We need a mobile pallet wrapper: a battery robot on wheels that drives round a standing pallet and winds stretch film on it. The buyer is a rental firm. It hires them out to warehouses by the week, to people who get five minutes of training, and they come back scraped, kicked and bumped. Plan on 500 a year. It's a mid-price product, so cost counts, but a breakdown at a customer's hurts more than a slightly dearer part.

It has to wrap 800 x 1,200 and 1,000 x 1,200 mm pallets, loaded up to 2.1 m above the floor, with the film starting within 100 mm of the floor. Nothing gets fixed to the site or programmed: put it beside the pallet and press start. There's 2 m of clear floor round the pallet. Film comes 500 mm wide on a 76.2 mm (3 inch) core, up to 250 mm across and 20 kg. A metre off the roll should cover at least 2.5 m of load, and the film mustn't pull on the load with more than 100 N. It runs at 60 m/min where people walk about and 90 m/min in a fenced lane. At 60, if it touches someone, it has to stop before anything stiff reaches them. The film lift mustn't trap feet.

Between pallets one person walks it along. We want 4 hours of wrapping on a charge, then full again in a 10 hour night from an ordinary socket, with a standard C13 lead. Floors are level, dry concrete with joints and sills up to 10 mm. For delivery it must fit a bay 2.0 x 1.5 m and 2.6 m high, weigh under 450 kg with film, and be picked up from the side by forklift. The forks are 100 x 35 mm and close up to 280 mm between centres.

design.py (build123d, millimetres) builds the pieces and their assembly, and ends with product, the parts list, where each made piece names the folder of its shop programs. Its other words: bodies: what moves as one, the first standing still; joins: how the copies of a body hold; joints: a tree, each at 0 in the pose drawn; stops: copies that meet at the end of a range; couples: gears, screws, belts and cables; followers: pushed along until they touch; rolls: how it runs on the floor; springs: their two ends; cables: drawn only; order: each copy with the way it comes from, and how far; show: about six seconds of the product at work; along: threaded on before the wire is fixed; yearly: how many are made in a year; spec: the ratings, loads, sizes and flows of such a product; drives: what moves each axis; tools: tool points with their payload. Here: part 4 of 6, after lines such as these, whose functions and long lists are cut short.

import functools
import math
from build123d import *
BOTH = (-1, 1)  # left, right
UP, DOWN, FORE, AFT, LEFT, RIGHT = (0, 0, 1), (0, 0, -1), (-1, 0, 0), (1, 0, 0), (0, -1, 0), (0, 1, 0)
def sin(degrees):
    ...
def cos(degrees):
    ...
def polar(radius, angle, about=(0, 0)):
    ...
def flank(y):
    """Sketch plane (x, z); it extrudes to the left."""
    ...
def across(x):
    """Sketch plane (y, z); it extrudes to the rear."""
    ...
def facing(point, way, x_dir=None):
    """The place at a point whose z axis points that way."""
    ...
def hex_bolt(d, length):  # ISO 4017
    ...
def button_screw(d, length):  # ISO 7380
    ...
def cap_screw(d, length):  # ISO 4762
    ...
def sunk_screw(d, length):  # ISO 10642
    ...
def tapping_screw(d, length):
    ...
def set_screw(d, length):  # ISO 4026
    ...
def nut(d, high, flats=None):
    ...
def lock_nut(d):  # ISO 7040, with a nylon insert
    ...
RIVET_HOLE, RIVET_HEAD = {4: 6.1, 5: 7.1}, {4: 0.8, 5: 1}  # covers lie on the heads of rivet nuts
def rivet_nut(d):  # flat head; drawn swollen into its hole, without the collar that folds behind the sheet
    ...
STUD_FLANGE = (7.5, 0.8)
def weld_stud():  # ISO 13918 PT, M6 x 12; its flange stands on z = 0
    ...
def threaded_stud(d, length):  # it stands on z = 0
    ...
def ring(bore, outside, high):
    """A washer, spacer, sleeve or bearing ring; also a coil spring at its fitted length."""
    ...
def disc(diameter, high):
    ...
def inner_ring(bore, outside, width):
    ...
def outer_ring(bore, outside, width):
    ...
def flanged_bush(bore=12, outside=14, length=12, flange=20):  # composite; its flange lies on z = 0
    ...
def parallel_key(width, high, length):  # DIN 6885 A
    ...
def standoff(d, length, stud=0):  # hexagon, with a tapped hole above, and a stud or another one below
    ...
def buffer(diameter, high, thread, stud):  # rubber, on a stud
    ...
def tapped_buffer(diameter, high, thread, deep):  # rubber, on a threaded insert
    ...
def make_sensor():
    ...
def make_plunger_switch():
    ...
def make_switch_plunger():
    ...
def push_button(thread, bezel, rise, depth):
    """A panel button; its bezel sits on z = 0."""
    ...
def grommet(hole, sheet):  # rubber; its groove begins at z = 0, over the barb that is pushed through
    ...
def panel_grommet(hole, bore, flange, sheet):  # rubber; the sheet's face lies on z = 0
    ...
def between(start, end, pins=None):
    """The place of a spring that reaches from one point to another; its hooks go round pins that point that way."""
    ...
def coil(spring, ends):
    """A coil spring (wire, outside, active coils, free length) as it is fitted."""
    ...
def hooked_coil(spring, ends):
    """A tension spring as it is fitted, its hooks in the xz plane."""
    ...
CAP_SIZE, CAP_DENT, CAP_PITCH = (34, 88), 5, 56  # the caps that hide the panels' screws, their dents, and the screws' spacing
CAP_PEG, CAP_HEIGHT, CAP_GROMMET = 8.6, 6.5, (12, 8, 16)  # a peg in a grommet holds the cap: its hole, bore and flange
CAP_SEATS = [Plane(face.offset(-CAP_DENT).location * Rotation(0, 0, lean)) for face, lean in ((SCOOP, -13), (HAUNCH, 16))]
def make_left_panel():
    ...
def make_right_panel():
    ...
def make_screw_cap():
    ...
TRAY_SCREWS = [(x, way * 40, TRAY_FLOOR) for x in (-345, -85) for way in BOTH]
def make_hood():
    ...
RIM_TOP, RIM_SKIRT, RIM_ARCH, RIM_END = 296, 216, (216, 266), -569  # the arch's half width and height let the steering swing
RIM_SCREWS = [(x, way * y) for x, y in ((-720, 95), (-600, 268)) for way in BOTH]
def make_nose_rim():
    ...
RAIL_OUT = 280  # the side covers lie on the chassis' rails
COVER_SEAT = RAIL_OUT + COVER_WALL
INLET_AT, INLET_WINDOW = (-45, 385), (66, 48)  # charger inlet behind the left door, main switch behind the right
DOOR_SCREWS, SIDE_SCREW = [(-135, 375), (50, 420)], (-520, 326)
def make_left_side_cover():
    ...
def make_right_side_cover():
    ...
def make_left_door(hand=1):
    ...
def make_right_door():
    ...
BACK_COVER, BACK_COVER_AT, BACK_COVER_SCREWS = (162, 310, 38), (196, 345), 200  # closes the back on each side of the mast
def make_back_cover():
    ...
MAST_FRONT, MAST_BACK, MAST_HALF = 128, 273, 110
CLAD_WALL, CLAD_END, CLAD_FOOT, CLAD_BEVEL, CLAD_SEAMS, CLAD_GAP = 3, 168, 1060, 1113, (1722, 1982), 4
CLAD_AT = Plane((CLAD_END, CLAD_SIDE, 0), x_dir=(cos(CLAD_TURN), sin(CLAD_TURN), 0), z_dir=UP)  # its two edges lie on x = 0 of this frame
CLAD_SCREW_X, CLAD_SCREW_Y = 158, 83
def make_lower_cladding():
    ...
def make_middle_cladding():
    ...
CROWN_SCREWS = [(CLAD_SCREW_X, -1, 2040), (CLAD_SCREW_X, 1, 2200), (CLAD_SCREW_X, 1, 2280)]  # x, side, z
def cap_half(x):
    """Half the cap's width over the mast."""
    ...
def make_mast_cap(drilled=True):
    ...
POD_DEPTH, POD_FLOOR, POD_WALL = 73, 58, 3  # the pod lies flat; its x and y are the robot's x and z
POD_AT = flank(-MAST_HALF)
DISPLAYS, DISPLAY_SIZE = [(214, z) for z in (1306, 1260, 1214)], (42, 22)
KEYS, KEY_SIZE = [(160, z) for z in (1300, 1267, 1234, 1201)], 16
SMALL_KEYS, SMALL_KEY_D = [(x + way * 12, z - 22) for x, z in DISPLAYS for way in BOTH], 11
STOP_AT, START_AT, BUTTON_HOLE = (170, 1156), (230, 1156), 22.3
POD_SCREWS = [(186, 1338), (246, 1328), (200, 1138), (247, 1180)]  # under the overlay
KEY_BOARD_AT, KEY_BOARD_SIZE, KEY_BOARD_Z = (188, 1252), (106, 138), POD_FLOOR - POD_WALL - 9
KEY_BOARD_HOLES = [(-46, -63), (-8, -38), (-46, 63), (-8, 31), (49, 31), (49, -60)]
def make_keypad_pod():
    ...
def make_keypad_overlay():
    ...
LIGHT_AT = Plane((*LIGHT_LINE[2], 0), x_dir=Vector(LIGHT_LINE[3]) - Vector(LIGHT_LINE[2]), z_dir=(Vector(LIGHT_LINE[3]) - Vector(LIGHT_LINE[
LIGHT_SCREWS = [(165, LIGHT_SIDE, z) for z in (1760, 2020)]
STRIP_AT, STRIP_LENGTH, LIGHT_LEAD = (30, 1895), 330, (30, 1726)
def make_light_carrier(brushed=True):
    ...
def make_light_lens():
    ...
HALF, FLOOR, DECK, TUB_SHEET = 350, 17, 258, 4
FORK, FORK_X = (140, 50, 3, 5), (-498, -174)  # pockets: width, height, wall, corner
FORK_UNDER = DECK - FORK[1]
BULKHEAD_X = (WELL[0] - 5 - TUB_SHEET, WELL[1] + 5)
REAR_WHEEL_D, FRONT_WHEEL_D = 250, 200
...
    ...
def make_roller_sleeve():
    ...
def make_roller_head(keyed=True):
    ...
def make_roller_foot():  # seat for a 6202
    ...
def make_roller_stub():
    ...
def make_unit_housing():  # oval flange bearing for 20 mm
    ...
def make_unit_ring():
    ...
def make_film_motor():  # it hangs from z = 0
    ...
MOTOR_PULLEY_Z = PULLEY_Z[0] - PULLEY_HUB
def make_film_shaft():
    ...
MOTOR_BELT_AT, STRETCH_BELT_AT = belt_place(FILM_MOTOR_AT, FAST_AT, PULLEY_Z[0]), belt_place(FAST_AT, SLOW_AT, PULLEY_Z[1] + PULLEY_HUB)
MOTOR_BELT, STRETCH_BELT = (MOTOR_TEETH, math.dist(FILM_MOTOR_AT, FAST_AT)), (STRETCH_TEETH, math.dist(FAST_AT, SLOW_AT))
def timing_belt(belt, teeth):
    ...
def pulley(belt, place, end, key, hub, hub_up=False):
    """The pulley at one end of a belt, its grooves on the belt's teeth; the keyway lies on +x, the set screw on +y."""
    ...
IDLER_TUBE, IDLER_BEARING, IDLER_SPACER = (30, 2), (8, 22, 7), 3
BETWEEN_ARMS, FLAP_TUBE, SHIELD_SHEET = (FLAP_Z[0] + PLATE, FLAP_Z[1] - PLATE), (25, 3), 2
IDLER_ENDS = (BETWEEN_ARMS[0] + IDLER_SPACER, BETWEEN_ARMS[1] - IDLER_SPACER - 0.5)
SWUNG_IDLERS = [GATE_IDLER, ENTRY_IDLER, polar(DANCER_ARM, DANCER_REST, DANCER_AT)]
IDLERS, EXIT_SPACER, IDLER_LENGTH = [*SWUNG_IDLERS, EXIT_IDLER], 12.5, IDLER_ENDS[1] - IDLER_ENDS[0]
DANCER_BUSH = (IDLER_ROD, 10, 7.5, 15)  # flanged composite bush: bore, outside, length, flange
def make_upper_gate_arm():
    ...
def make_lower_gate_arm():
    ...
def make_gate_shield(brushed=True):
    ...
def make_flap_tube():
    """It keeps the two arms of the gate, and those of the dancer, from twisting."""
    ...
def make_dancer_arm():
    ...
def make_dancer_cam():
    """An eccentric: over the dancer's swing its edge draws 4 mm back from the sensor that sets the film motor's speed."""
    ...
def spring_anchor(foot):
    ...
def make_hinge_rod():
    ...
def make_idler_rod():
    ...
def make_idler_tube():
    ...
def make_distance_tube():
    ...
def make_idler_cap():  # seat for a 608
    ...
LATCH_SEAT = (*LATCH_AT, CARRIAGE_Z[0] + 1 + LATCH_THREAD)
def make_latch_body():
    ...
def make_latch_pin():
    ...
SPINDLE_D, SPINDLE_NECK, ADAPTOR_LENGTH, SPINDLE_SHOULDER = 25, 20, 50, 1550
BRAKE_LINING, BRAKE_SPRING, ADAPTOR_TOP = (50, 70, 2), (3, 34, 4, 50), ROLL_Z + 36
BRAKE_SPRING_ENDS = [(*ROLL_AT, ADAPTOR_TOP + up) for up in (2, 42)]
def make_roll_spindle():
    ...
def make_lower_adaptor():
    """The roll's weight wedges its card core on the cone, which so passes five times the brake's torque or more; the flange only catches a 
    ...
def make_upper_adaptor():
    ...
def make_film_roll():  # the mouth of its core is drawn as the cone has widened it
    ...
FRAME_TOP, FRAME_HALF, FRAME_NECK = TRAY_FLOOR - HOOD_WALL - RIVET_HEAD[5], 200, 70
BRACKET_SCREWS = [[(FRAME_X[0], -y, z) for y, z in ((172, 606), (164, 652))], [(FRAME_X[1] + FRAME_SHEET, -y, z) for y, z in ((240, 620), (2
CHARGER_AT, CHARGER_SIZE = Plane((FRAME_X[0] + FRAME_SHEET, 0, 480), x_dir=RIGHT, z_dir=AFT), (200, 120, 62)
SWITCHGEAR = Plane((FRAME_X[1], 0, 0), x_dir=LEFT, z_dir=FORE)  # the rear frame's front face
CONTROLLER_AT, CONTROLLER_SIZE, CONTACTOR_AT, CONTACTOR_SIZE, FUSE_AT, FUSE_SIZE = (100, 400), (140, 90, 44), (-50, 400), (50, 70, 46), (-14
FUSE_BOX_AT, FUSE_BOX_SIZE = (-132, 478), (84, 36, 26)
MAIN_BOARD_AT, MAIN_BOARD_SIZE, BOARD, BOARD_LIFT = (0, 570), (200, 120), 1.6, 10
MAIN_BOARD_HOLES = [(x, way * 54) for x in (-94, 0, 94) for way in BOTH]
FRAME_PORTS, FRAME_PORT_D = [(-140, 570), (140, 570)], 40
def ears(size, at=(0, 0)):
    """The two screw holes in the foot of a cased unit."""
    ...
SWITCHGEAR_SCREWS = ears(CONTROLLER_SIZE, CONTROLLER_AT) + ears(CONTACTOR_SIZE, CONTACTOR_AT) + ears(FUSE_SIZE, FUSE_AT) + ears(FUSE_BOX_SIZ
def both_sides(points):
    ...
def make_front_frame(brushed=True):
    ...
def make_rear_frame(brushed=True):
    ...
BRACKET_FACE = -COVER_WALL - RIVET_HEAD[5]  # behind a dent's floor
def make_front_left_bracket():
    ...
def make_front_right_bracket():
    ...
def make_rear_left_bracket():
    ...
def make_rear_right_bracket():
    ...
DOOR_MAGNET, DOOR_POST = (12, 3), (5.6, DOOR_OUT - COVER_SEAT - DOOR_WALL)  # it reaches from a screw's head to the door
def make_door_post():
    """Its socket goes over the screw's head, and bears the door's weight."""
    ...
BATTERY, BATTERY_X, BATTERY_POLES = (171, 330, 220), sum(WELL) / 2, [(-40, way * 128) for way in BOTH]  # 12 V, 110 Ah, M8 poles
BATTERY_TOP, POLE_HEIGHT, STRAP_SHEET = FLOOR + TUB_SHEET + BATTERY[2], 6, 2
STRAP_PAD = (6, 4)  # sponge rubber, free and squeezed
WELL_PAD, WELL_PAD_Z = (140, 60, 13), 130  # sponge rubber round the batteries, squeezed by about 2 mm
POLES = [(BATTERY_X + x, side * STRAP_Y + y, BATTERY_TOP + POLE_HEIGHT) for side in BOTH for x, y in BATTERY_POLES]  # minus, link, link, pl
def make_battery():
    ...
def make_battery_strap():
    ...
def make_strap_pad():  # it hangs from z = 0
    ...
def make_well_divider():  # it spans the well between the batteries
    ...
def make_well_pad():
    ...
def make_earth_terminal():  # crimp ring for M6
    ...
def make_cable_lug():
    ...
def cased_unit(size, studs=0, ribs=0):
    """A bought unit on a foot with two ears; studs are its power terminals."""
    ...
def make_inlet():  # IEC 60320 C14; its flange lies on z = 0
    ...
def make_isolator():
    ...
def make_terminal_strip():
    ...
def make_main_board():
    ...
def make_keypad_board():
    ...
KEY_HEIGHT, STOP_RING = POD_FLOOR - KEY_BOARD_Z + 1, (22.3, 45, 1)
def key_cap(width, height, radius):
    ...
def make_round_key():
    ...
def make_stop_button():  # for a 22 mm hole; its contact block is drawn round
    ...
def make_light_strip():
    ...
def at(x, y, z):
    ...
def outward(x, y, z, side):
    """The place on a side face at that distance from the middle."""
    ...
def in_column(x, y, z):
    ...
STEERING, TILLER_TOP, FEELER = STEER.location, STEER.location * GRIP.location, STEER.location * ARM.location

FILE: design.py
HUBS = [outward(0, HUB_IN, AXLE_Z, side) for side in BOTH]
FRONT_HUBS = [STEERING * outward(TRAIL, BRACKET_HALF, FRONT_WHEEL_D / 2, side) for side in BOTH]
TILLER_HINGE = [STEERING * outward(TILLER_PIVOT[0], 0, TILLER_PIVOT[1], side) for side in BOTH]
BAND_ENDS = [BAND_AT.location * facing((0, side * (BAND_IN + BAND[0]), 0), (0, side, 0), AFT) for side in BOTH]
FLAP_HINGES = [at(FLAP_PIVOT[0], side * FLAP_PIVOT[1], HINGE_Z) for side in BOTH]
CLIPS, SADDLES = [[facing((LEAD_GUARD[0] + BUMPER_SHEET / 2, side * y, z), AFT, UP) for side in BOTH] for y, z in (CLIP_BOLT, SADDLE_AT)]
KEEPERS = [facing((FLAP_SPRING_X, side * (HINGE_WEB - HINGE_SHEET), HINGE_Z), (0, -side, 0), UP) for side in BOTH]
FLAP_ENDS = [place * Rotation(turn, 0, 0) for place in FLAP_HINGES for turn in (180, 0)]
SEATS = [Plane(*[Vector(v.X, -side * v.Y, v.Z) for v in (seat.origin, seat.x_dir, seat.z_dir)]).location for side in BOTH for seat in CAP_SEATS]
GUIDE_ENDS = [outward(x, 0, z, side) for side in BOTH for x, z in TROLLEY_AXLES]

LIFT_BUFFERS = [at(BUFFER_X, 0, MAST_FLOOR), facing((BUFFER_X, 0, MAST_Z[1]), DOWN)]
MAST_GROMMETS = [*[facing((MAST_IN, *p), FORE) for p in MAST_PORTS.values()], outward(POD_PORT[0], MAST_INSIDE, POD_PORT[1], -1)]
IDLER_FEET = [*[at(*p, IDLER_ENDS[0]) for p in SWUNG_IDLERS], at(*EXIT_IDLER, CARRIAGE_Z[0] + EXIT_SPACER)]
IDLER_CAPS = [foot * facing((0, 0, z), way) for foot in IDLER_FEET for z, way in ((0, UP), (IDLER_LENGTH, DOWN))]
DANCER_ENDS, ROD_ENDS = [facing((*DANCER_AT, z), way) for z, way in zip(FLAP_Z, (DOWN, UP))], ((BASE_UNDER, DOWN), (TOP_FACE, UP))
BELLY_AT = TILLER_TOP * facing((HEAD_X[1], 0, 0), AFT)
POD, ROLLERS, FLIP = POD_AT.location, (SLOW_AT, FAST_AT), Rotation(180, 0, 0)
PULLEYS = [at(*FILM_MOTOR_AT, MOTOR_PULLEY_Z), at(*FAST_AT, PULLEY_Z[0]), at(*FAST_AT, PULLEY_Z[1]), at(*SLOW_AT, PULLEY_Z[1])]
STRAP_STUDS, EARTH = [at(x, side * STRAP_Y, DECK) for side in BOTH for x in STRAP_SCREW_X], facing(EARTH_AT, RIGHT, FORE)
WELL_PADS = [*[facing((x, side * STRAP_Y, WELL_PAD_Z), way, RIGHT) for x, way in ((BULKHEAD_X[0] + TUB_SHEET, AFT), (BULKHEAD_X[1], FORE)) for side in BOTH],
             *[facing((BATTERY_X, y, WELL_PAD_Z), way, AFT) for y, way in ((TUB_SHEET - HALF, RIGHT), (HALF - TUB_SHEET, LEFT))]]
BRACKET_BOLTS = [facing(Vector(p) + Vector(way) * FRAME_SHEET, way) for points, way in zip(BRACKET_SCREWS, (FORE, AFT)) for p in both_sides(points)]
UNIT_FEET = [*[CHARGER_AT.location * at(*p, 0) for p in ears(CHARGER_SIZE)], *[SWITCHGEAR.location * at(*p, 0) for p in SWITCHGEAR_SCREWS]]
PANEL_NUTS = [seat * at(0, way * CAP_PITCH / 2, BRACKET_FACE) for seat in SEATS for way in BOTH]
CLADDING_NUTS = [place for z in CLAD_HEIGHTS for place in (outward(CLAD_SCREW_X, MAST_HALF, z, -1), facing((MAST_FRONT, CLAD_SCREW_Y, z), FORE))]
MAST_NUTS = [*CLADDING_NUTS, *[outward(x, MAST_HALF, z, side) for x, side, z in CROWN_SCREWS], *[outward(x, MAST_HALF, z, 1) for x, _, z in LIGHT_SCREWS]]
CARRIER_ENDS = [facing((CARRIER_X, y, z), LEFT, AFT) for y, z in zip((MAST_INSIDE, ANCHOR_Y - PLATE), CARRIER_Z)]
WEBBING_EYE = facing((EYE_AT[0], TROLLEY_HALF + PLATE, EYE_AT[1]), RIGHT, FORE)
THIN_NUT = 4


if __name__ == "__main__":
    assembly = Compound(children=[
        # chassis
        Location() * make_tub(),  # Tub-1
        *[at(x, 0, FORK_UNDER + FORK[1] / 2) * make_fork_pocket() for x in FORK_X],  # Fork pocket
        *[at(x, 0, 0) * make_bulkhead() for x in BULKHEAD_X],  # Bulkhead
        at(0, -RAIL_IN, 0) * make_left_rail(),  # Left rail-1
        at(0, RAIL_OUT, 0) * make_right_rail(),  # Right rail-1
        Location() * make_deck(),  # Deck-1
        Location() * make_rear_wall(),  # Rear wall-1
        *[at(WALL_X, side * 125, DECK) * make_gusset() for side in BOTH],  # Gusset
        Location() * make_nose_plate(),  # Nose plate-1
        *[at(SIDE_SCREW[0], y, NOSE_TOP) * make_cover_lug() for y in (-RAIL_IN, RAIL_OUT)],  # Cover lug
        *[at(*p, DECK) * make_stop_post() for p in STOP_POSTS],  # Stop post
        at(*SPRING_POST, DECK) * make_spring_post(),  # Spring post-1
        ABSORBER.location * at(0, 0, ABSORBER_LUG[2]) * make_absorber_lug(),  # Absorber lug-1
        facing((STEER_SENSOR[0], SENSOR_LUG[1], STEER_SENSOR[2]), LEFT, UP) * make_sensor_lug(),  # Sensor lug-1
        *[at(*p, DECK) * make_weight_post() for p in WEIGHT_POSTS],  # Weight post
        *[at(0, 0, WEIGHT_Z + k * WEIGHT_SHEET) * make_counterweight() for k in range(WEIGHT_PLATES)],  # Counterweight
        *[at(*p, WEIGHT_Z + WEIGHT_PLATES * WEIGHT_SHEET) * cap_screw(10, 120) for p in WEIGHT_POSTS],  # Weight screw, thread lock
        at(*DECK_PORT[1]) * at(0, 0, -PLATE) * grommet(DECK_PORT[0], PLATE),  # Deck grommet-1
        at(*NOSE_PORT[1]) * grommet(NOSE_PORT[0], NOSE_SHEET),  # Nose grommet-1
        *[Location((0, 0, HINGE_Z), (turn, 0, 0)) * make_bumper_hinge() for turn in (180, 0)],  # Bumper hinge
        *[Location((LEAD_GUARD[0], 0, 0), (0, 0, turn)) * make_lead_guard() for turn in (180, 0)],  # Lead guard
        *[place * make_lead_clip() for place in CLIPS],  # Lead clip
        *[place * at(0, 0, -BUMPER_SHEET) * FLIP * ring(6.4, 18, 1.6) for place in CLIPS],  # Clip washer
        *[place * at(0, 0, -BUMPER_SHEET - 1.6) * FLIP * hex_bolt(6, 16) for place in CLIPS],  # Clip bolt
        *[place * at(0, 0, 2) * lock_nut(6) for place in CLIPS],  # Clip nut
        *[place * make_lead_saddle() for place in SADDLES],  # Lead saddle
        *[place * at(0, y, -BUMPER_SHEET) * FLIP * button_screw(4, 10) for place in SADDLES for y in SADDLE_SCREWS],  # Saddle screw
        make_well_divider(),  # Well divider-1
        *[place * weld_stud() for place in STRAP_STUDS],  # Strap stud
        EARTH * weld_stud(),  # Earth stud-1
        # bumper
        *[at(0, y, 0) * make_bumper_flap() for y in (-TAIL_Y, BAND_IN)],  # Bumper flap
        *[place * at(0, 0, -BOSS_LENGTH / 2) * make_tiller_boss() for place in FLAP_HINGES],  # Flap boss
        *[end * at(0, 0, BOSS_LENGTH / 2) * flanged_bush() for end in FLAP_ENDS],  # Flap bush
        *[place * at(0, 0, -HINGE_HALF) * make_tiller_pin() for place in FLAP_HINGES],  # Flap pin
        *[end * at(0, 0, HINGE_HALF) * ring(6.4, 18, 1.6) for end in FLAP_ENDS],  # Flap pin washer
        *[end * at(0, 0, HINGE_HALF + 1.6) * button_screw(6, 12) for end in FLAP_ENDS],  # Flap pin screw, thread lock
        *[outward(FLAP_BUFFER_X - 10, BAND_IN, HINGE_Z, side) * disc(12, HALF - TUB_SHEET - BAND_IN) for side in BOTH],  # Flap bumper
        *[outward(FLAP_BUFFER_X, HINGE_WEB, HINGE_Z, side) * tapped_buffer(*TILLER_BUFFER) for side in BOTH],  # Flap buffer
        *[outward(FLAP_BUFFER_X, HINGE_WEB - HINGE_SHEET, HINGE_Z, side) * FLIP * button_screw(6, 10) for side in BOTH],  # Flap buffer screw, thread lock
        *[outward(FLAP_SPRING_X, TAIL_Y, HINGE_Z, side) * FLIP * cap_screw(6, 6) for side in BOTH],  # Spring seat screw, thread lock
        *[between(*ends) * coil(BUMPER_SPRING, ends) for ends in BUMPER_SPRING_ENDS],  # Bumper spring
        *[place * make_spring_keeper() for place in KEEPERS],  # Spring keeper
        *[place * at(z, 0, BUMPER_SHEET) * button_screw(6, 12) for place in KEEPERS for z in KEEPER_SCREWS],  # Keeper screw, thread lock
        *[outward(FLAP_SWITCH_X, TAIL_Y - PLUNGER_OUT, HINGE_Z, side) * FLIP * make_plunger_switch() for side in BOTH],  # Bumper switch
        *[outward(FLAP_SWITCH_X, TAIL_Y, HINGE_Z, side) * FLIP * make_switch_plunger() for side in BOTH],  # Bumper plunger
        *[outward(FLAP_SWITCH_X, HINGE_WEB - HINGE_SHEET, HINGE_Z, side) * FLIP * nut(12, THIN_NUT, 17) for side in BOTH],  # Bumper switch nut
        BAND_AT.location * make_bumper_band(),  # Bumper band-1
        *[end * make_clamp_strip() for end in BAND_ENDS],  # Clamp strip
        *[end * at(0, z, BUMPER_SHEET) * button_screw(5, 20) for end in BAND_ENDS for z in CLAMP_SCREWS],  # Band screw
        *[end * at(0, z, -BAND[0] - HINGE_SHEET) * FLIP * lock_nut(5) for end in BAND_ENDS for z in CLAMP_SCREWS],  # Band nut
        # traction
        at(0, 0, AXLE_Z) * make_transaxle(),  # Transaxle-1
        *[outward(x, AXLE_HALF, z, side) * ring(10.5, 30, AXLE_SHIMS) for side in BOTH for x, z in AXLE_BOLTS],  # Axle shim
        *[outward(x, RAIL_OUT, z, side) * hex_bolt(10, 20) for side in BOTH for x, z in AXLE_BOLTS],  # Axle bolt, thread lock
        *[hub * make_half_shaft() for hub in HUBS],  # Half shaft
        *[hub * key_place(HALF_SHAFT / 2, 4, 28) * parallel_key(*WHEEL_KEY) for hub in HUBS],  # Wheel key
        *[hub * make_rear_wheel() for hub in HUBS],  # Rear wheel
        *[hub * at(0, 0, HUB_OUT - HUB_IN) * ring(8.4, 32, 3) for hub in HUBS],  # Wheel washer
        *[hub * at(0, 0, HUB_OUT - HUB_IN + 3) * hex_bolt(8, 20) for hub in HUBS],  # Wheel bolt, thread lock
        # steering
        at(*KINGPIN, DECK) * make_kingpin_housing(),  # Kingpin housing-1
        *[at(KINGPIN[0] + x, y, NOSE_TOP + HOUSING_FLANGE[1]) * cap_screw(8, 20) for x, y in HOUSING_HOLES],  # Housing screw, thread lock
        *[at(*KINGPIN, z) * inner_ring(*KINGPIN_BEARING) for z in (DECK, DECK + HOUSING_HEIGHT - KINGPIN_BEARING[2])],  # Kingpin bearing inner ring
        *[at(*KINGPIN, z) * outer_ring(*KINGPIN_BEARING) for z in (DECK, DECK + HOUSING_HEIGHT - KINGPIN_BEARING[2])],  # Kingpin bearing outer ring
        *[at(*p, NOSE_TOP + 8) * ring(STOP_POST - 0.6, STOP_RUBBER, LEVER_Z + LEVER_SHEET - NOSE_TOP - 8) for p in STOP_POSTS],  # Stop sleeve
        ABSORBER.location * at(0, 0, ABSORBER_FACE) * make_absorber(),  # Shock absorber-1
        ABSORBER.location * at(0, 0, LEVER_HALF) * make_absorber_rod(),  # Absorber rod-1
        ABSORBER.location * at(0, 0, sum(ABSORBER_LUG[1:])) * nut(ABSORBER_THREAD[0], 8, 32),  # Absorber nut-1
        facing(STEER_SENSOR, LEFT, UP) * make_sensor(),  # Steering sensor-1
        *[facing((STEER_SENSOR[0], y, STEER_SENSOR[2]), way, UP) * nut(12, THIN_NUT, 17) for y, way in ((SENSOR_LUG[1] - PLATE, LEFT), (SENSOR_LUG[1], RIGHT))],  # Steering sensor nut
        between(*STEER_SPRING_ENDS, UP) * hooked_coil(STEER_SPRING, STEER_SPRING_ENDS),  # Steering spring-1
        STEERING * make_steering_bracket(),  # Steering bracket-1
        STEERING * make_steering_cheek(),  # Steering cheek-1
        STEERING * make_steering_plate(),  # Steering plate-1
        STEERING * make_stop_tab(),  # Stop tab-1
        LEVER_AT * make_kingpin(),  # Kingpin-1
        FRONT_HUBS[1] * at(0, 0, -2 * BRACKET_HALF - FRONT_HUB - 1.5) * make_front_axle(),  # Front axle-1
        STEERING * facing((TILLER_ANCHOR[0], TILLER_SPRING_Y + HOOK_AT, TILLER_ANCHOR[1]), LEFT) * make_spring_pin(),  # Spring pin-1
        at(*KINGPIN, DECK + KINGPIN_BEARING[2]) * make_kingpin_spacer(),  # Kingpin spacer-1
        at(*KINGPIN, DECK + HOUSING_HEIGHT) * ring(25.2, 32, 3),  # Kingpin shim-1
        LEVER_AT * at(0, 0, LEVER_Z) * make_steering_lever(),  # Steering lever-1
        LEVER_AT * at(LEVER_ARM, 0, LEVER_Z) * make_lever_pin(),  # Lever pin-1
        at(*KINGPIN, LEVER_Z + LEVER_SHEET) * ring(10.5, 30, 3),  # Kingpin washer-1
        at(*KINGPIN, LEVER_Z + LEVER_SHEET + 3) * hex_bolt(10, 20),  # Kingpin bolt, thread lock-1
        *[hub * ring(20.4, 36, 1) for hub in FRONT_HUBS],  # Front wheel shim
        *[hub * at(0, 0, 1) * make_front_wheel() for hub in FRONT_HUBS],  # Front wheel
        *[hub * at(0, 0, FRONT_HUB + 1.5) * ring(10.5, 40, 3) for hub in FRONT_HUBS],  # Front wheel washer
        *[hub * at(0, 0, FRONT_HUB + 4.5) * cap_screw(10, 20) for hub in FRONT_HUBS],  # Front wheel screw, thread lock
        # tiller
        TILLER_HINGE[1] * at(0, 0, -BRACKET_HALF) * make_tiller_pin(),  # Tiller pin-1
        *[end * at(0, 0, BRACKET_HALF) * ring(6.4, 18, 1.6) for end in TILLER_HINGE],  # Tiller pin washer
        *[end * at(0, 0, BRACKET_HALF + 1.6) * button_screw(6, 12) for end in TILLER_HINGE],  # Tiller pin screw, thread lock
        STEERING * facing((BRACKET_FRONT, 0, BUFFER_Z), FORE) * buffer(*TILLER_BUFFER),  # Tiller buffer-1
        between(*TILLER_SPRING_ENDS, tuple(STEER.y_dir)) * hooked_coil(TILLER_SPRING, TILLER_SPRING_ENDS),  # Tiller spring-1
        STEERING * make_tiller(),  # Tiller-1
        STEERING * make_tiller_lug(),  # Tiller lug-1
        TILLER_HINGE[1] * at(0, 0, -BOSS_LENGTH / 2) * make_tiller_boss(),  # Tiller boss-1
        STEERING * facing((TILLER_HOOK[0], -PLATE / 2, TILLER_HOOK[1]), RIGHT) * make_lug_pin(),  # Lug pin-1
        *[TILLER_TOP * turn * make_handle() for turn in (Location(), FLIP)],  # Handle
        STEERING * facing((TILLER_LEAD[0], 0, TILLER_LEAD[1]), (-sin(TILLER_LEAN), 0, cos(TILLER_LEAN)), (cos(TILLER_LEAN), 0, sin(TILLER_LEAN))) * make_tiller_grommet(),  # Tiller grommet-1
        STEERING * facing((TILLER_END[0], 0, TILLER_END[1]), (sin(TILLER_LEAN), 0, -cos(TILLER_LEAN))) * make_tube_plug(),  # Tube plug-1
        *[end * at(0, 0, BOSS_LENGTH / 2) * flanged_bush() for end in TILLER_HINGE],  # Tiller bush
        TILLER_TOP * make_upper_head(),  # Upper head-1
        TILLER_TOP * FLIP * make_lower_head(),  # Lower head-1
        *[TILLER_TOP * facing((*p, -3), DOWN) * tapping_screw(3.5, 16) for p in HEAD_SCREWS],  # Head screw
        *[TILLER_TOP * FLIP * at(*p, HEAD_HIGH) * push_button(16, 19, 4, 15) for p in DRIVE_BUTTONS],  # Drive button
        *[TILLER_TOP * FLIP * facing((*p, HEAD_HIGH - HEAD_WALL), DOWN) * nut(16, THIN_NUT, 19) for p in DRIVE_BUTTONS],  # Drive button nut
        TILLER_TOP * at(PAD_X, 0, PAD_SEAT) * make_belly_pad(),  # Belly pad-1
        TILLER_TOP * facing((PAD_X, 0, PAD_SEAT - HEAD_WALL), DOWN, RIGHT) * nut(16, THIN_NUT, 19),  # Belly pad nut-1
        BELLY_AT * push_button(BELLY_BUTTON, 34, 4, 24),  # Belly button-1
        BELLY_AT * facing((0, 0, -HEAD_WALL - 1.2), DOWN) * nut(22, THIN_NUT, 25),  # Belly button nut-1
        # feeler
        FEELER * at(0, 0, ARM_LOW) * make_arm_root(),  # Arm root-1
        FEELER * Location((ARM_KNEE, 0, ARM_LOW), (0, -ARM_SLOPE, 0)) * make_arm_crank(),  # Arm crank-1
        FEELER * at(ARM_SHOULDER, 0, ARM_HIGH) * make_arm_tip(),  # Arm tip-1
        FEELER * facing((ARM_END, 0, ARM_HIGH), AFT, UP) * make_arm_end(),  # Arm end-1
        *[FEELER * facing((s, 0, BRACKET_TOP - ARM_TUBE[1]), DOWN) * hex_bolt(8, 50) for s in ARM_BOLTS],  # Arm bolt, thread lock
        *[FEELER * at(s, 0, BRACKET_TOP - ARM_TUBE[1] + ARM_TUBE[2]) * ring(8.4, 12, 38) for s in ARM_BOLTS],  # Arm sleeve
        FEELER * at(FEELER_REACH, 0, FEELER_HUB[0] - 0.5) * make_feeler_spindle(),  # Feeler spindle-1
        FEELER * facing((FEELER_REACH + FEELER_SPINDLE[0] / 2 + 25, 0, ARM_HIGH), AFT) * hex_bolt(6, 25),  # Spindle clamp screw-1
        FEELER * facing((ARM_END + PLATE, 0, ARM_HIGH), AFT) * nut(6, 3.2),  # Spindle clamp nut-1
        FEELER * at(FEELER_REACH, 0, FEELER_HUB[1] + 0.5) * make_collar(),  # Collar-1
        FEELER * facing((FEELER_REACH + FEELER_SPINDLE[0] / 2 + 8, 0, FEELER_HUB[1] + 7.5), AFT) * set_screw(6, 8),  # Collar screw, thread lock-1
        FEELER * facing((FEELER_REACH, 0, FEELER_HUB[0] - 0.5), DOWN) * ring(8.4, 32, 3),  # Feeler washer-1
        FEELER * facing((FEELER_REACH, 0, FEELER_HUB[0] - 3.5), DOWN) * hex_bolt(8, 20),  # Feeler bolt, thread lock-1
        FEELER * at(FEELER_REACH, 0, FEELER_Z) * make_feeler_tyre(),  # Feeler tyre-1
        FEELER * at(FEELER_REACH, 0, FEELER_Z) * make_feeler_rim(),  # Feeler rim-1
        # mast
        Location() * make_mast(),  # Mast-1
        *[at(0, side * MAST_BOLTS[-1][0], 0) * make_foot_strip() for side in BOTH],  # Foot strip
        *[Location((sum(CHANNEL_X) / 2, 0, 0), (0, 0, turn)) * make_channel() for turn in (180, 0)],  # Channel
        *[Location((0, 0, MAST_Z[1] - THICK_PLATE / 2), (turn, 0, 0)) * make_top_lug() for turn in (180, 0)],  # Top lug
        Location() * make_mast_top(),  # Mast top-1
        *[at(*p, MAST_Z[1] + THICK_PLATE) * button_screw(8, 20) for p in (*TOP_SCREWS, REEL_AT[:2])],  # Mast top screw, thread lock
        at(*REEL_AT) * make_fall_arrester(),  # Fall arrester-1
        outward(CHAIN_X, MAST_INSIDE, ANCHOR_Z, 1) * make_access_plug(),  # Access plug-1
        *[facing((WALL_X, *p), FORE) * hex_bolt(10, 20) for p in MAST_BOLTS],  # Mast bolt, thread lock
        *[place * grommet(PORT_D, MAST_SHEET) for place in MAST_GROMMETS],  # Mast grommet
        outward(LIGHT_PORT[0], MAST_INSIDE, LIGHT_PORT[1], 1) * grommet(SMALL_PORT_D, MAST_SHEET),  # Light grommet-1
        *[place * rivet_nut(5) for place in MAST_NUTS],  # Mast rivet nut
        *[outward(x, MAST_INSIDE, z, -1) * threaded_stud(4, 10) for x, z in POD_SCREWS],  # Pod stud
        Location() * make_chain_baffle(),  # Chain baffle-1
        Location() * make_chain_guard(),  # Chain guard-1
        *[at(x, y, z + CHAIN_GUARD_SHEET) * button_screw(5, 10) for x, y, z in CHAIN_GUARD_SCREWS],  # Chain guard screw
        Location() * make_mast_floor(),  # Mast floor-1
        *[outward(x, MAST_HALF, z, side) * button_screw(6, 12) for side in BOTH for x, z in FLOOR_SCREWS],  # Floor screw, thread lock
        *[place * buffer(*LIFT_BUFFER) for place in LIFT_BUFFERS],  # Lift buffer
        Location() * make_lift_motor(),  # Lift motor-1
        *[facing((MAST_IN, *p), AFT) * cap_screw(6, 12) for p in LIFT_SCREWS],  # Lift motor screw, thread lock
        DRIVE_AT * make_lift_shaft(),  # Lift shaft-1
        DRIVE_AT * key_place(10, 3.5, 10) * parallel_key(*LARGE_KEY),  # Sprocket key-1
        DRIVE_AT * make_drive_sprocket(),  # Drive sprocket-1
        DRIVE_AT * facing((0, 22, 16), RIGHT) * set_screw(6, 12),  # Sprocket screw, thread lock-1
        Location() * make_tensioner(),  # Tensioner-1
        facing((MAST_IN + 1, 0, IDLER_Z), AFT) * make_idler_pin(),  # Idler pin-1
        *[facing((MAST_FRONT, *p), FORE) * ring(8.4, 21, 4) for p in TENSION_SCREWS],  # Tensioner washer
        *[facing((MAST_FRONT - 4, *p), FORE) * hex_bolt(8, 16) for p in TENSION_SCREWS],  # Tensioner bolt, thread lock
        at(TENSION_X, 0, MAST_Z[1] + THICK_PLATE) * hex_bolt(8, 40),  # Tension screw, thread lock-1
        IDLER_AT * at(0, 0, -IDLER_RACE[2] / 2) * ring(*IDLER_RACE),  # Idler race-1
        IDLER_AT * make_idler_sprocket(),  # Idler sprocket-1
        facing((CHAIN_X + IDLER_RACE[2] / 2, 0, IDLER_Z), AFT) * ring(8.4, 22, 2),  # Idler washer-1
        facing((CHAIN_X + IDLER_RACE[2] / 2 + 2, 0, IDLER_Z), AFT) * hex_bolt(8, 16),  # Idler bolt, thread lock-1
        CHAIN_AT.location * make_chain(),  # Chain-1
        *[facing((LIMIT_FACE, LIMIT_Y, z), FORE) * make_sensor() for z in LIMIT_Z],  # Limit sensor

        *[facing((x, LIMIT_Y, z), way) * nut(12, THIN_NUT, 17) for x, way in ((MAST_FRONT, FORE), (MAST_IN, AFT)) for z in LIMIT_Z],  # Limit sensor nut
        *[place * make_carrier_end() for place in CARRIER_ENDS],  # Carrier end
        *[CARRIER_ENDS[0] * at(0, up, -MAST_SHEET) * FLIP * button_screw(4, 8) for up in CARRIER_SCREWS],  # Mast carrier screw
        *[CARRIER_ENDS[1] * at(0, up, -PLATE) * FLIP * button_screw(4, 12) for up in CARRIER_SCREWS],  # Trolley carrier screw
        # trolley
        Location() * make_trolley(),  # Trolley-1
        *[at(0, 0, z) * make_trolley_cap() for z in (TROLLEY_Z[0] - PLATE, TROLLEY_Z[1])],  # Trolley cap
        *[end * make_trolley_axle() for end in GUIDE_ENDS[2:]],  # Trolley axle
        Location() * make_chain_anchor(),  # Chain anchor-1
        Location() * make_arrester_lug(),  # Arrester lug-1
        WEBBING_EYE * make_webbing_eye(),  # Webbing eye-1
        WEBBING_EYE * at(0, 0, 3) * hex_bolt(8, 12),  # Eye bolt, thread lock-1
        *[Location((CHAIN_X, 0, ANCHOR_Z), (0, turn, 0)) * make_attachment_link() for turn in (180, 0)],  # Attachment link
        *[facing((x, ANCHOR_Y + LINK_SHEET, z), RIGHT) * cap_screw(4, 8) for x, z in LINK_SCREWS],  # Link screw, thread lock
        *[end * at(0, 0, BEARING_Y) * inner_ring(*ROLLER_BEARING) for end in GUIDE_ENDS],  # Guide bearing inner ring
        *[end * at(0, 0, BEARING_Y) * outer_ring(*ROLLER_BEARING) for end in GUIDE_ENDS],  # Guide bearing outer ring
        *[end * at(0, 0, BEARING_Y + ROLLER_BEARING[2]) * ring(6.4, 16, 4) for end in GUIDE_ENDS],  # Pad shim
        *[end * make_guide_roller() for end in GUIDE_ENDS],  # Guide roller
        *[end * make_guide_pad() for end in GUIDE_ENDS],  # Guide pad
        *[end * at(0, 0, PAD_FACE - 1.5) * sunk_screw(6, 20) for end in GUIDE_ENDS],  # Pad screw, thread lock
        # film carriage
        Location() * make_carriage_base(),  # Carriage base-1
        Location() * make_column(),  # Column-1
        Location() * make_carriage_top(),  # Carriage top-1
        *[at(COVER_SCREW[0], y, TOP_FACE) * make_cover_tab() for y in (CARRIAGE_Y[0] + PLATE, CARRIAGE_Y[1])],  # Cover tab
        at(*DANCER_POST, TOP_FACE) * spring_anchor(TOP_FACE),  # Fixed anchor, thread lock-1
        DANCER * at(*polar(*DANCER_EAR), FLAP_Z[1]) * spring_anchor(FLAP_Z[1]),  # Dancer anchor, thread lock-1
        *[facing((CARRIAGE_X[0] + COLUMN_SHEET, *p), AFT) * hex_bolt(6, 10) for p in CARRIAGE_BOLTS],  # Carriage bolt, thread lock
        facing((TROLLEY_X[1] - PLATE, *CARRIAGE_PORT), AFT) * grommet(PORT_D, PLATE + COLUMN_SHEET),  # Carriage grommet-1
        at(*TOP_PORT, CARRIAGE_Z[1]) * grommet(SMALL_PORT_D, THICK_PLATE),  # Top grommet-1
        *[at(SLOT_COVER_X, y, TOP_FACE) * make_slot_cover() for _, y in ROLLERS],  # Slot cover
        *[at(*p, TOP_FACE + SKIN) * button_screw(4, 8) for p in SLOT_SCREWS],  # Slot cover screw
        Location() * make_vent_panel(),  # Vent panel-1
        *[outward(x, -COLUMN_LEFT, z, -1) * rivet_nut(4) for x, z in VENT_SCREWS],  # Vent rivet nut
        *[outward(x, -VENT_FACE, z, -1) * button_screw(4, 12) for x, z in VENT_SCREWS],  # Vent screw
        Location() * make_belt_guard(),  # Belt guard-1
        Location() * make_carriage_cover(),  # Carriage cover-1
        *[outward(COVER_SCREW[0], abs(y) + 2 * SKIN, COVER_SCREW[1], side) * button_screw(5, 10) for side, y in zip(BOTH, CARRIAGE_Y)],  # Carriage cover screw
        at(*FILM_MOTOR_AT, CARRIAGE_Z[1]) * make_film_motor(),  # Film motor-1
        *[at(*p, TOP_FACE) * cap_screw(5, 16) for p in FILM_MOTOR_SCREWS],  # Film motor screw, thread lock
        at(*FILM_MOTOR_AT, 0) * make_film_shaft(),  # Film shaft-1
        *[at(*p, ROLLER_Z[0]) * make_roller_tube() for p in ROLLERS],  # Roller tube
        *[at(*p, 0) * make_roller_head() for p in ROLLERS],  # Roller head
        *[at(*p, 0) * make_roller_foot() for p in ROLLERS],  # Roller foot
        *[at(*p, ROLLER_Z[0] + 4) * make_roller_sleeve() for p in ROLLERS],  # Roller sleeve
        *[at(*p, CARRIAGE_Z[0]) * make_roller_stub() for p in ROLLERS],  # Roller stub
        *[facing((*p, BASE_UNDER), DOWN) * button_screw(8, 20) for p in ROLLERS],  # Stub screw, thread lock
        *[at(*p, ROLLER_FOOT) * inner_ring(*STUB_BEARING) for p in ROLLERS],  # Roller bearing inner ring
        *[at(*p, ROLLER_FOOT) * outer_ring(*STUB_BEARING) for p in ROLLERS],  # Roller bearing outer ring
        *[at(*p, TOP_FACE) * make_unit_housing() for p in ROLLERS],  # Unit housing
        *[at(*p, TOP_FACE) * make_unit_ring() for p in ROLLERS],  # Unit ring
        *[facing((x - 15, y, TOP_FACE + 16.2), FORE) * set_screw(5, 5) for x, y in ROLLERS],  # Unit set screw, thread lock
        *[at(*p, TOP_FACE + 10) * ring(8.4, 16, 1.6) for p in UNIT_BOLTS],  # Unit washer
        *[at(*p, TOP_FACE + 11.6) * hex_bolt(8, 20) for p in UNIT_BOLTS],  # Unit bolt, thread lock
        PULLEYS[0] * pulley(MOTOR_BELT, MOTOR_BELT_AT, 0, SMALL_KEY, 27),  # Motor pulley-1
        PULLEYS[1] * pulley(MOTOR_BELT, MOTOR_BELT_AT, 1, LARGE_KEY, 35, hub_up=True),  # Driven pulley-1
        PULLEYS[2] * pulley(STRETCH_BELT, STRETCH_BELT_AT, 0, SMALL_KEY, 24),  # Small stretch pulley-1
        PULLEYS[3] * pulley(STRETCH_BELT, STRETCH_BELT_AT, 1, SMALL_KEY, 30),  # Large stretch pulley-1
        *[place * facing((0, d / 2 + 6, z), RIGHT) * set_screw(4, 6) for place, d, z in zip(PULLEYS, (14, 20, 14, 14), (4, PULLEY_LENGTH - 4, 4, 4))],  # Pulley screw, thread lock
        *[PULLEYS[k] * key_place(ROLLER_SHAFT[1] / 2, 3, PULLEY_LENGTH / 2) * parallel_key(*SMALL_KEY) for k in (0, 2, 3)],  # Small key
        PULLEYS[1] * key_place(ROLLER_SHAFT[0] / 2, 3.5, PULLEY_LENGTH / 2) * parallel_key(*LARGE_KEY),  # Large key-1
        MOTOR_BELT_AT * timing_belt(MOTOR_BELT, 100),  # Motor belt-1
        STRETCH_BELT_AT * timing_belt(STRETCH_BELT, 90),  # Stretch belt-1
        at(0, 0, FLAP_Z[0]) * make_lower_gate_arm(),  # Lower gate arm-1
        at(0, 0, BETWEEN_ARMS[1]) * make_upper_gate_arm(),  # Upper gate arm-1
        Location() * make_gate_shield(),  # Gate shield-1
        *[at(*p, BETWEEN_ARMS[0]) * make_flap_tube() for p in (GATE_TUBE, DANCER_AT)],  # Flap tube
        *[DANCER * at(0, 0, z) * make_dancer_arm() for z in (FLAP_Z[0], BETWEEN_ARMS[1])],  # Dancer arm
        DANCER * at(0, 0, DANCER_SENSOR[1] - THICK_PLATE / 2) * make_dancer_cam(),  # Dancer cam-1
        *[at(*p, CARRIAGE_Z[0]) * make_hinge_rod() for p in (GATE_AT, DANCER_AT)],  # Hinge rod
        *[at(*GATE_AT, z) * ring(8.2, 16, HINGE_WASHER) for z in (CARRIAGE_Z[0], FLAP_Z[1])],  # Hinge washer
        *[end * flanged_bush(*DANCER_BUSH) for end in DANCER_ENDS],  # Dancer bush
        *[end * at(0, 0, 1) * ring(8.4, 16, HINGE_WASHER - 1) for end in DANCER_ENDS],  # Dancer washer
        *[facing((*p, z), way) * button_screw(5, 16) for z, way in ROD_ENDS for p in (GATE_AT, DANCER_AT)],  # Hinge screw, thread lock
        at(*EXIT_IDLER, CARRIAGE_Z[0]) * make_hinge_rod(),  # Exit rod-1
        *[facing((*EXIT_IDLER, z), way) * button_screw(5, 16) for z, way in ROD_ENDS],  # Exit rod screw, thread lock
        *[at(*p, BETWEEN_ARMS[0]) * make_idler_rod() for p in SWUNG_IDLERS],  # Idler rod
        *[facing((*p, z), way) * button_screw(5, 12) for z, way in zip(FLAP_Z, (DOWN, UP)) for p in SWUNG_IDLERS],  # Idler rod screw, thread lock
        *[foot * at(0, 0, 2) * make_idler_tube() for foot in IDLER_FEET],  # Idler tube
        at(*ENTRY_IDLER, IDLER_ENDS[0] + 4) * ring(IDLER_TUBE[0], IDLER_TUBE[0] + 2, 525),  # Idler sleeve-1
        *[end * make_idler_cap() for end in IDLER_CAPS],  # Idler cap
        *[end * inner_ring(*IDLER_BEARING) for end in IDLER_CAPS],  # Idler bearing inner ring
        *[end * outer_ring(*IDLER_BEARING) for end in IDLER_CAPS],  # Idler bearing outer ring
        *[foot * at(0, 0, IDLER_BEARING[2]) * make_distance_tube() for foot in IDLER_FEET],  # Distance tube
        *[end * FLIP * ring(8.2, 12, IDLER_SPACER) for end in IDLER_CAPS[:-2]],  # Idler spacer
        *[end * FLIP * ring(8.2, 12, EXIT_SPACER) for end in IDLER_CAPS[-2:]],  # Exit spacer
        at(*polar(*GATE_STOP, GATE_AT), BETWEEN_ARMS[0]) * cap_screw(6, 12),  # Gate stop screw, thread lock-1
        at(*LATCH_SEAT) * make_latch_body(),  # Latch body-1
        at(*LATCH_SEAT) * make_latch_pin(),  # Latch pin-1
        at(*LATCH_AT, BETWEEN_ARMS[0]) * nut(12, 6),  # Latch nut-1
        between(*DANCER_SPRING_ENDS, UP) * hooked_coil(DANCER_SPRING, DANCER_SPRING_ENDS),  # Dancer spring-1
        at(*GATE_SENSOR, FLAP_Z[1] + 2) * make_sensor(),  # Gate sensor-1
        at(*GATE_SENSOR, TOP_FACE) * nut(12, THIN_NUT, 17),  # Gate sensor nut-1
        in_column(DANCER_SENSOR[0], COLUMN_RIGHT + 7, DANCER_SENSOR[1]) * make_sensor(),  # Dancer sensor-1
        in_column(PHOTOCELL[0], COLUMN_RIGHT + 8, PHOTOCELL[1]) * make_sensor(),  # Photocell-1
        *[outward(x, y, z, 1) * nut(12, THIN_NUT, 17) for y in (COLUMN_RIGHT - COLUMN_SHEET - THIN_NUT, COLUMN_RIGHT) for x, z in (DANCER_SENSOR, PHOTOCELL)],  # Column sensor nut
        in_column(TERMINALS[0], COLUMN_RIGHT - COLUMN_SHEET, TERMINALS[1]) * make_terminal_strip(),  # Terminal strip-1
        *[in_column(x, COLUMN_RIGHT - COLUMN_SHEET - 4, z) * cap_screw(3, 8) for x, z in TERMINAL_SCREWS],  # Terminal screw
        *[at(*p, BASE_UNDER) * make_plunger_switch() for p in GUARD_SWITCHES],  # Plate switch
        *[at(*p, CARRIAGE_Z[0]) * nut(12, THIN_NUT, 17) for p in GUARD_SWITCHES],  # Plate switch nut
        at(*ROLL_AT, CARRIAGE_Z[0]) * make_roll_spindle(),  # Roll spindle-1
        facing((*ROLL_AT, BASE_UNDER), DOWN) * hex_bolt(10, 30),  # Spindle bolt, thread lock-1
        at(*ROLL_AT, CARRIAGE_Z[0]) * ring(*BRAKE_LINING),  # Brake lining-1
        at(*ROLL_AT, ADAPTOR_TOP) * ring(25.5, 44, 2),  # Thrust washer-1
        between(*BRAKE_SPRING_ENDS) * coil(BRAKE_SPRING, BRAKE_SPRING_ENDS),  # Brake spring-1
        at(*BRAKE_SPRING_ENDS[1]) * make_collar(SPINDLE_D, 40, 16, 8),  # Brake collar-1
        at(*BRAKE_SPRING_ENDS[1]) * facing((SPINDLE_D / 2 + 10, 0, 8), AFT) * set_screw(8, 10),  # Brake collar screw, thread lock-1
        at(*ROLL_AT, SPINDLE_SHOULDER + ADAPTOR_LENGTH + 0.5) * ring(8.4, 32, 3),  # Spindle washer-1
        at(*ROLL_AT, SPINDLE_SHOULDER + ADAPTOR_LENGTH + 3.5) * button_screw(8, 20),  # Spindle screw, thread lock-1
        at(*ROLL_AT, 0) * make_lower_adaptor(),  # Lower adaptor-1
        at(*ROLL_AT, SPINDLE_SHOULDER) * make_upper_adaptor(),  # Upper adaptor-1
        at(*ROLL_AT, ROLL_Z) * make_film_roll(),  # Film roll-1
        Location() * make_safety_plate(),  # Safety plate-1
        *[at(*p, GUARD_TOP) * make_switch_plunger() for p in GUARD_SWITCHES],  # Plate plunger
        *[at(*p, GUARD_TOP) * ring(5.3, 10, GUARD_GAP + BASE_SHEET) for p in GUARD_STUDS],  # Plate sleeve
        *[at(*p, CARRIAGE_Z[0]) * ring(5.5, 18, 3) for p in GUARD_STUDS],  # Plate washer
        *[at(*p, CARRIAGE_Z[0] + 3) * button_screw(5, 30) for p in GUARD_STUDS],  # Plate screw, thread lock
        # frames and electrics
        *[at(BATTERY_X, side * STRAP_Y, FLOOR + TUB_SHEET) * make_battery() for side in BOTH],  # Battery
        *[place * make_well_pad() for place in WELL_PADS],  # Well pad
        *[at(0, side * STRAP_Y, 0) * make_battery_strap() for side in BOTH],  # Battery strap
        *[place * at(0, 0, STRAP_SHEET) * ring(6.4, 18, 1.6) for place in STRAP_STUDS],  # Strap washer
        *[place * at(0, 0, STRAP_SHEET + 1.6) * lock_nut(6) for place in STRAP_STUDS],  # Strap nut
        *[at(BATTERY_X, side * STRAP_Y, BATTERY_TOP + STRAP_PAD[1]) * make_strap_pad() for side in BOTH],  # Strap pad
        *[at(*p) * make_cable_lug() for p in POLES],  # Cable lug
        *[at(x, y, z + 2) * hex_bolt(8, 12) for x, y, z in POLES],  # Pole bolt
        Location() * make_front_frame(),  # Front frame-1
        Location() * make_rear_frame(),  # Rear frame-1
        *[at(x, y, z + FRAME_SHEET) * button_screw(6, 10) for feet in FRAME_FEET for x, y, z in feet],  # Frame screw, thread lock
        *[SWITCHGEAR.location * at(*p, -FRAME_SHEET) * grommet(FRAME_PORT_D, FRAME_SHEET) for p in FRAME_PORTS],  # Frame grommet
        Location() * make_front_left_bracket(),  # Front left bracket-1
        Location() * make_front_right_bracket(),  # Front right bracket-1
        Location() * make_rear_left_bracket(),  # Rear left bracket-1
        Location() * make_rear_right_bracket(),  # Rear right bracket-1
        *[place * button_screw(6, 16) for place in BRACKET_BOLTS],  # Bracket screw
        *[place * at(0, 0, -2 * FRAME_SHEET) * FLIP * lock_nut(6) for place in BRACKET_BOLTS],  # Bracket nut
        *[place * rivet_nut(5) for place in PANEL_NUTS],  # Panel rivet nut
        *[at(x, y, FRAME_TOP) * rivet_nut(5) for x, y, _ in TRAY_SCREWS],  # Tray rivet nut
        *[seat * at(0, 0, BRACKET_FACE) * panel_grommet(*CAP_GROMMET, FRAME_SHEET) for seat in SEATS],  # Cap grommet
        CHARGER_AT.location * cased_unit(CHARGER_SIZE, ribs=8),  # Charger-1
        SWITCHGEAR.location * at(*CONTROLLER_AT, 0) * cased_unit(CONTROLLER_SIZE, studs=4),  # Traction controller-1
        SWITCHGEAR.location * at(*CONTACTOR_AT, 0) * cased_unit(CONTACTOR_SIZE, studs=2),  # Contactor-1
        SWITCHGEAR.location * at(*FUSE_AT, 0) * cased_unit(FUSE_SIZE, studs=2),  # Main fuse-1
        SWITCHGEAR.location * at(*FUSE_BOX_AT, 0) * cased_unit(FUSE_BOX_SIZE, studs=6),  # Fuse box-1
        *[foot * at(0, 0, 3) * button_screw(5, 16) for foot in UNIT_FEET],  # Switchgear screw
        *[foot * at(0, 0, -FRAME_SHEET) * FLIP * lock_nut(5) for foot in UNIT_FEET],  # Switchgear nut
        *[SWITCHGEAR.location * at(MAIN_BOARD_AT[0] + u, MAIN_BOARD_AT[1] + v, 0) * standoff(3, BOARD_LIFT, 6) for u, v in MAIN_BOARD_HOLES],  # Board standoff
        SWITCHGEAR.location * at(*MAIN_BOARD_AT, BOARD_LIFT) * make_main_board(),  # Main board-1
        *[SWITCHGEAR.location * at(MAIN_BOARD_AT[0] + u, MAIN_BOARD_AT[1] + v, BOARD_LIFT + BOARD) * cap_screw(3, 8) for u, v in MAIN_BOARD_HOLES],  # Board screw
        facing((INLET_AT[0], -RAIL_OUT, INLET_AT[1]), LEFT, AFT) * make_inlet(),  # Inlet-1
        *[outward(INLET_AT[0] + way * INLET_SCREWS / 2, RAIL_OUT + 3, INLET_AT[1], -1) * sunk_screw(3, 8) for way in BOTH],  # Inlet screw
        EARTH * at(0, 0, STUD_FLANGE[1]) * ring(6.4, 11, 0.7),  # Earth washer-1
        EARTH * at(0, 0, STUD_FLANGE[1] + 0.7) * make_earth_terminal(),  # Earth terminal-1
        EARTH * at(0, 0, STUD_FLANGE[1] + 1.45) * lock_nut(6),  # Earth nut-1
        facing((INLET_AT[0], RAIL_OUT, INLET_AT[1]), RIGHT, AFT) * make_isolator(),  # Isolator-1
        facing((INLET_AT[0], RAIL_IN, INLET_AT[1]), LEFT) * nut(22, THIN_NUT, 27),  # Isolator nut-1
        # covers
        Location() * make_hood(),  # Hood-1
        *[at(*p) * button_screw(5, 16) for p in TRAY_SCREWS],  # Tray screw
        Location() * make_left_panel(),  # Left panel-1
        Location() * make_right_panel(),  # Right panel-1
        *[seat * at(0, way * CAP_PITCH / 2, 0) * button_screw(5, 16) for seat in SEATS for way in BOTH],  # Panel screw
        *[seat * make_screw_cap() for seat in SEATS],  # Screw cap
        Location() * make_nose_rim(),  # Nose rim-1
        *[at(*p, NOSE_TOP) * ring(6.4, 14, 24) for p in RIM_SCREWS],  # Rim spacer
        *[at(*p, RIM_TOP) * ring(6.4, 18, 1.6) for p in RIM_SCREWS],  # Rim washer
        *[at(*p, RIM_TOP + 1.6) * button_screw(6, 40) for p in RIM_SCREWS],  # Rim screw
        Location() * make_left_side_cover(),  # Left side cover-1
        Location() * make_right_side_cover(),  # Right side cover-1
        *[outward(x, COVER_SEAT, z, side) * ring(6.4, 18, 1.6) for side in BOTH for x, z in (*DOOR_SCREWS, SIDE_SCREW)],  # Side cover washer
        *[outward(x, COVER_SEAT + 1.6, z, side) * hex_bolt(6, 12) for side in BOTH for x, z in (*DOOR_SCREWS, SIDE_SCREW)],  # Side cover bolt
        flank(-COVER_SEAT).location * make_left_door(),  # Left door-1
        facing((0, COVER_SEAT, 0), RIGHT, AFT) * make_right_door(),  # Right door-1
        *[outward(x, COVER_SEAT + DOOR_POST[0], z, side) * make_door_post() for side in BOTH for x, z in DOOR_SCREWS],  # Door post
        *[outward(x, COVER_SEAT + DOOR_POST[0], z, side) * disc(*DOOR_MAGNET) for side in BOTH for x, z in DOOR_SCREWS],  # Door magnet
        *[across(MAST_FRONT).location * at(side * BACK_COVER_AT[0], BACK_COVER_AT[1], 0) * make_back_cover() for side in BOTH],  # Back cover
        *[facing(p, AFT) * ring(6.4, 14, 35) for p in back_cover_screws(MAST_FRONT)],  # Back cover spacer
        *[facing(p, AFT) * ring(6.4, 18, 1) for p in back_cover_screws(MAST_FRONT + BACK_COVER[2])],  # Back cover washer
        *[facing(p, AFT) * button_screw(6, 45) for p in back_cover_screws(MAST_FRONT + BACK_COVER[2] + 1)],  # Back cover screw
        CLAD_AT.location * make_lower_cladding(),  # Lower cladding-1
        CLAD_AT.location * make_middle_cladding(),  # Middle cladding-1
        Location() * make_mast_cap(),  # Mast cap-1
        *[place * at(0, 0, RIVET_HEAD[5] + CLAD_WALL) * button_screw(5, 16) for place in CLADDING_NUTS],  # Cladding screw
        *[outward(x, cap_half(x + 5), z, side) * button_screw(5, 16) for x, side, z in CROWN_SCREWS],  # Mast cap screw
        Location() * make_light_carrier(),  # Light carrier-1
        *[facing(p, RIGHT) * button_screw(5, 16) for p in LIGHT_SCREWS],  # Light screw
        LIGHT_AT.location * at(*STRIP_AT, 0) * make_light_strip(),  # Light strip-1
        LIGHT_AT.location * make_light_lens(),  # Light lens-1
        # keypad
        POD * make_keypad_pod(),  # Keypad pod-1
        *[POD * at(*p, 0) * standoff(4, POD_FLOOR - POD_WALL) for p in POD_SCREWS],  # Pod standoff
        *[POD * at(*p, POD_FLOOR) * sunk_screw(4, 10) for p in POD_SCREWS],  # Pod screw
        POD * at(0, 0, POD_FLOOR) * make_keypad_overlay(),  # Keypad overlay-1
        POD * at(*KEY_BOARD_AT, KEY_BOARD_Z - BOARD) * make_keypad_board(),  # Keypad board-1
        *[POD * facing((KEY_BOARD_AT[0] + u, KEY_BOARD_AT[1] + v, KEY_BOARD_Z - BOARD), DOWN) * tapping_screw(2.9, 9.5) for u, v in KEY_BOARD_HOLES],  # Keypad board screw
        *[POD * at(*p, KEY_BOARD_Z) * key_cap(*DISPLAY_SIZE, 0.5) for p in DISPLAYS],  # Display

        *[POD * at(*p, KEY_BOARD_Z) * key_cap(KEY_SIZE, KEY_SIZE, 1.5) for p in KEYS],  # Square key
        *[POD * at(*p, KEY_BOARD_Z) * make_round_key() for p in SMALL_KEYS],  # Round key
        POD * at(*STOP_AT, POD_FLOOR) * ring(*STOP_RING),  # Stop ring-1
        POD * at(*STOP_AT, POD_FLOOR + STOP_RING[2]) * make_stop_button(),  # Stop button-1
        POD * at(*START_AT, POD_FLOOR) * push_button(22, 28, 12, 44),  # Start button-1
        *[POD * facing((*p, POD_FLOOR - POD_WALL), DOWN) * nut(22, THIN_NUT, 27) for p in (STOP_AT, START_AT)],  # Button nut
    ])


# ---------------------------------------------------------------- product
STEEL, STRONG_STEEL, ALUMINIUM, ABS, ACETAL, HANDS = "mild steel S235", "structural steel S355", "aluminium 6061-T6", "ABS", "acetal (POM)", ("left", "right")
SHEET_ALUMINIUM = "aluminium 5052-H32"
GREY, PALE, BLACK, ZINC, RED, DARK = "#a5a5a8 paint", "#d6d7d9 paint", "#232325 paint", "zinc steel", "#d8200f plastic", "#2b2b2e plastic"
LIFT_CHAIN, FALL_ARRESTER = "roller chain 08B-1, simplex, 330 pitches, with a K2 attachment link and a connecting link", "fall arrester, inertia reel for 100 kg, 2.2 m of 20 mm webbing"
SHOCK_ABSORBER, BUMPER_SWITCH = "self-compensating shock absorber M25x1.5, stroke 25, 80 J, with button", "plunger safety switch M12, 2 NC, 24 V 3 A"
STEER_AFT, STEER_FORE, STEER_RIGHT, STEER_LEFT = STEER.x_dir, -STEER.x_dir, STEER.y_dir, -STEER.y_dir
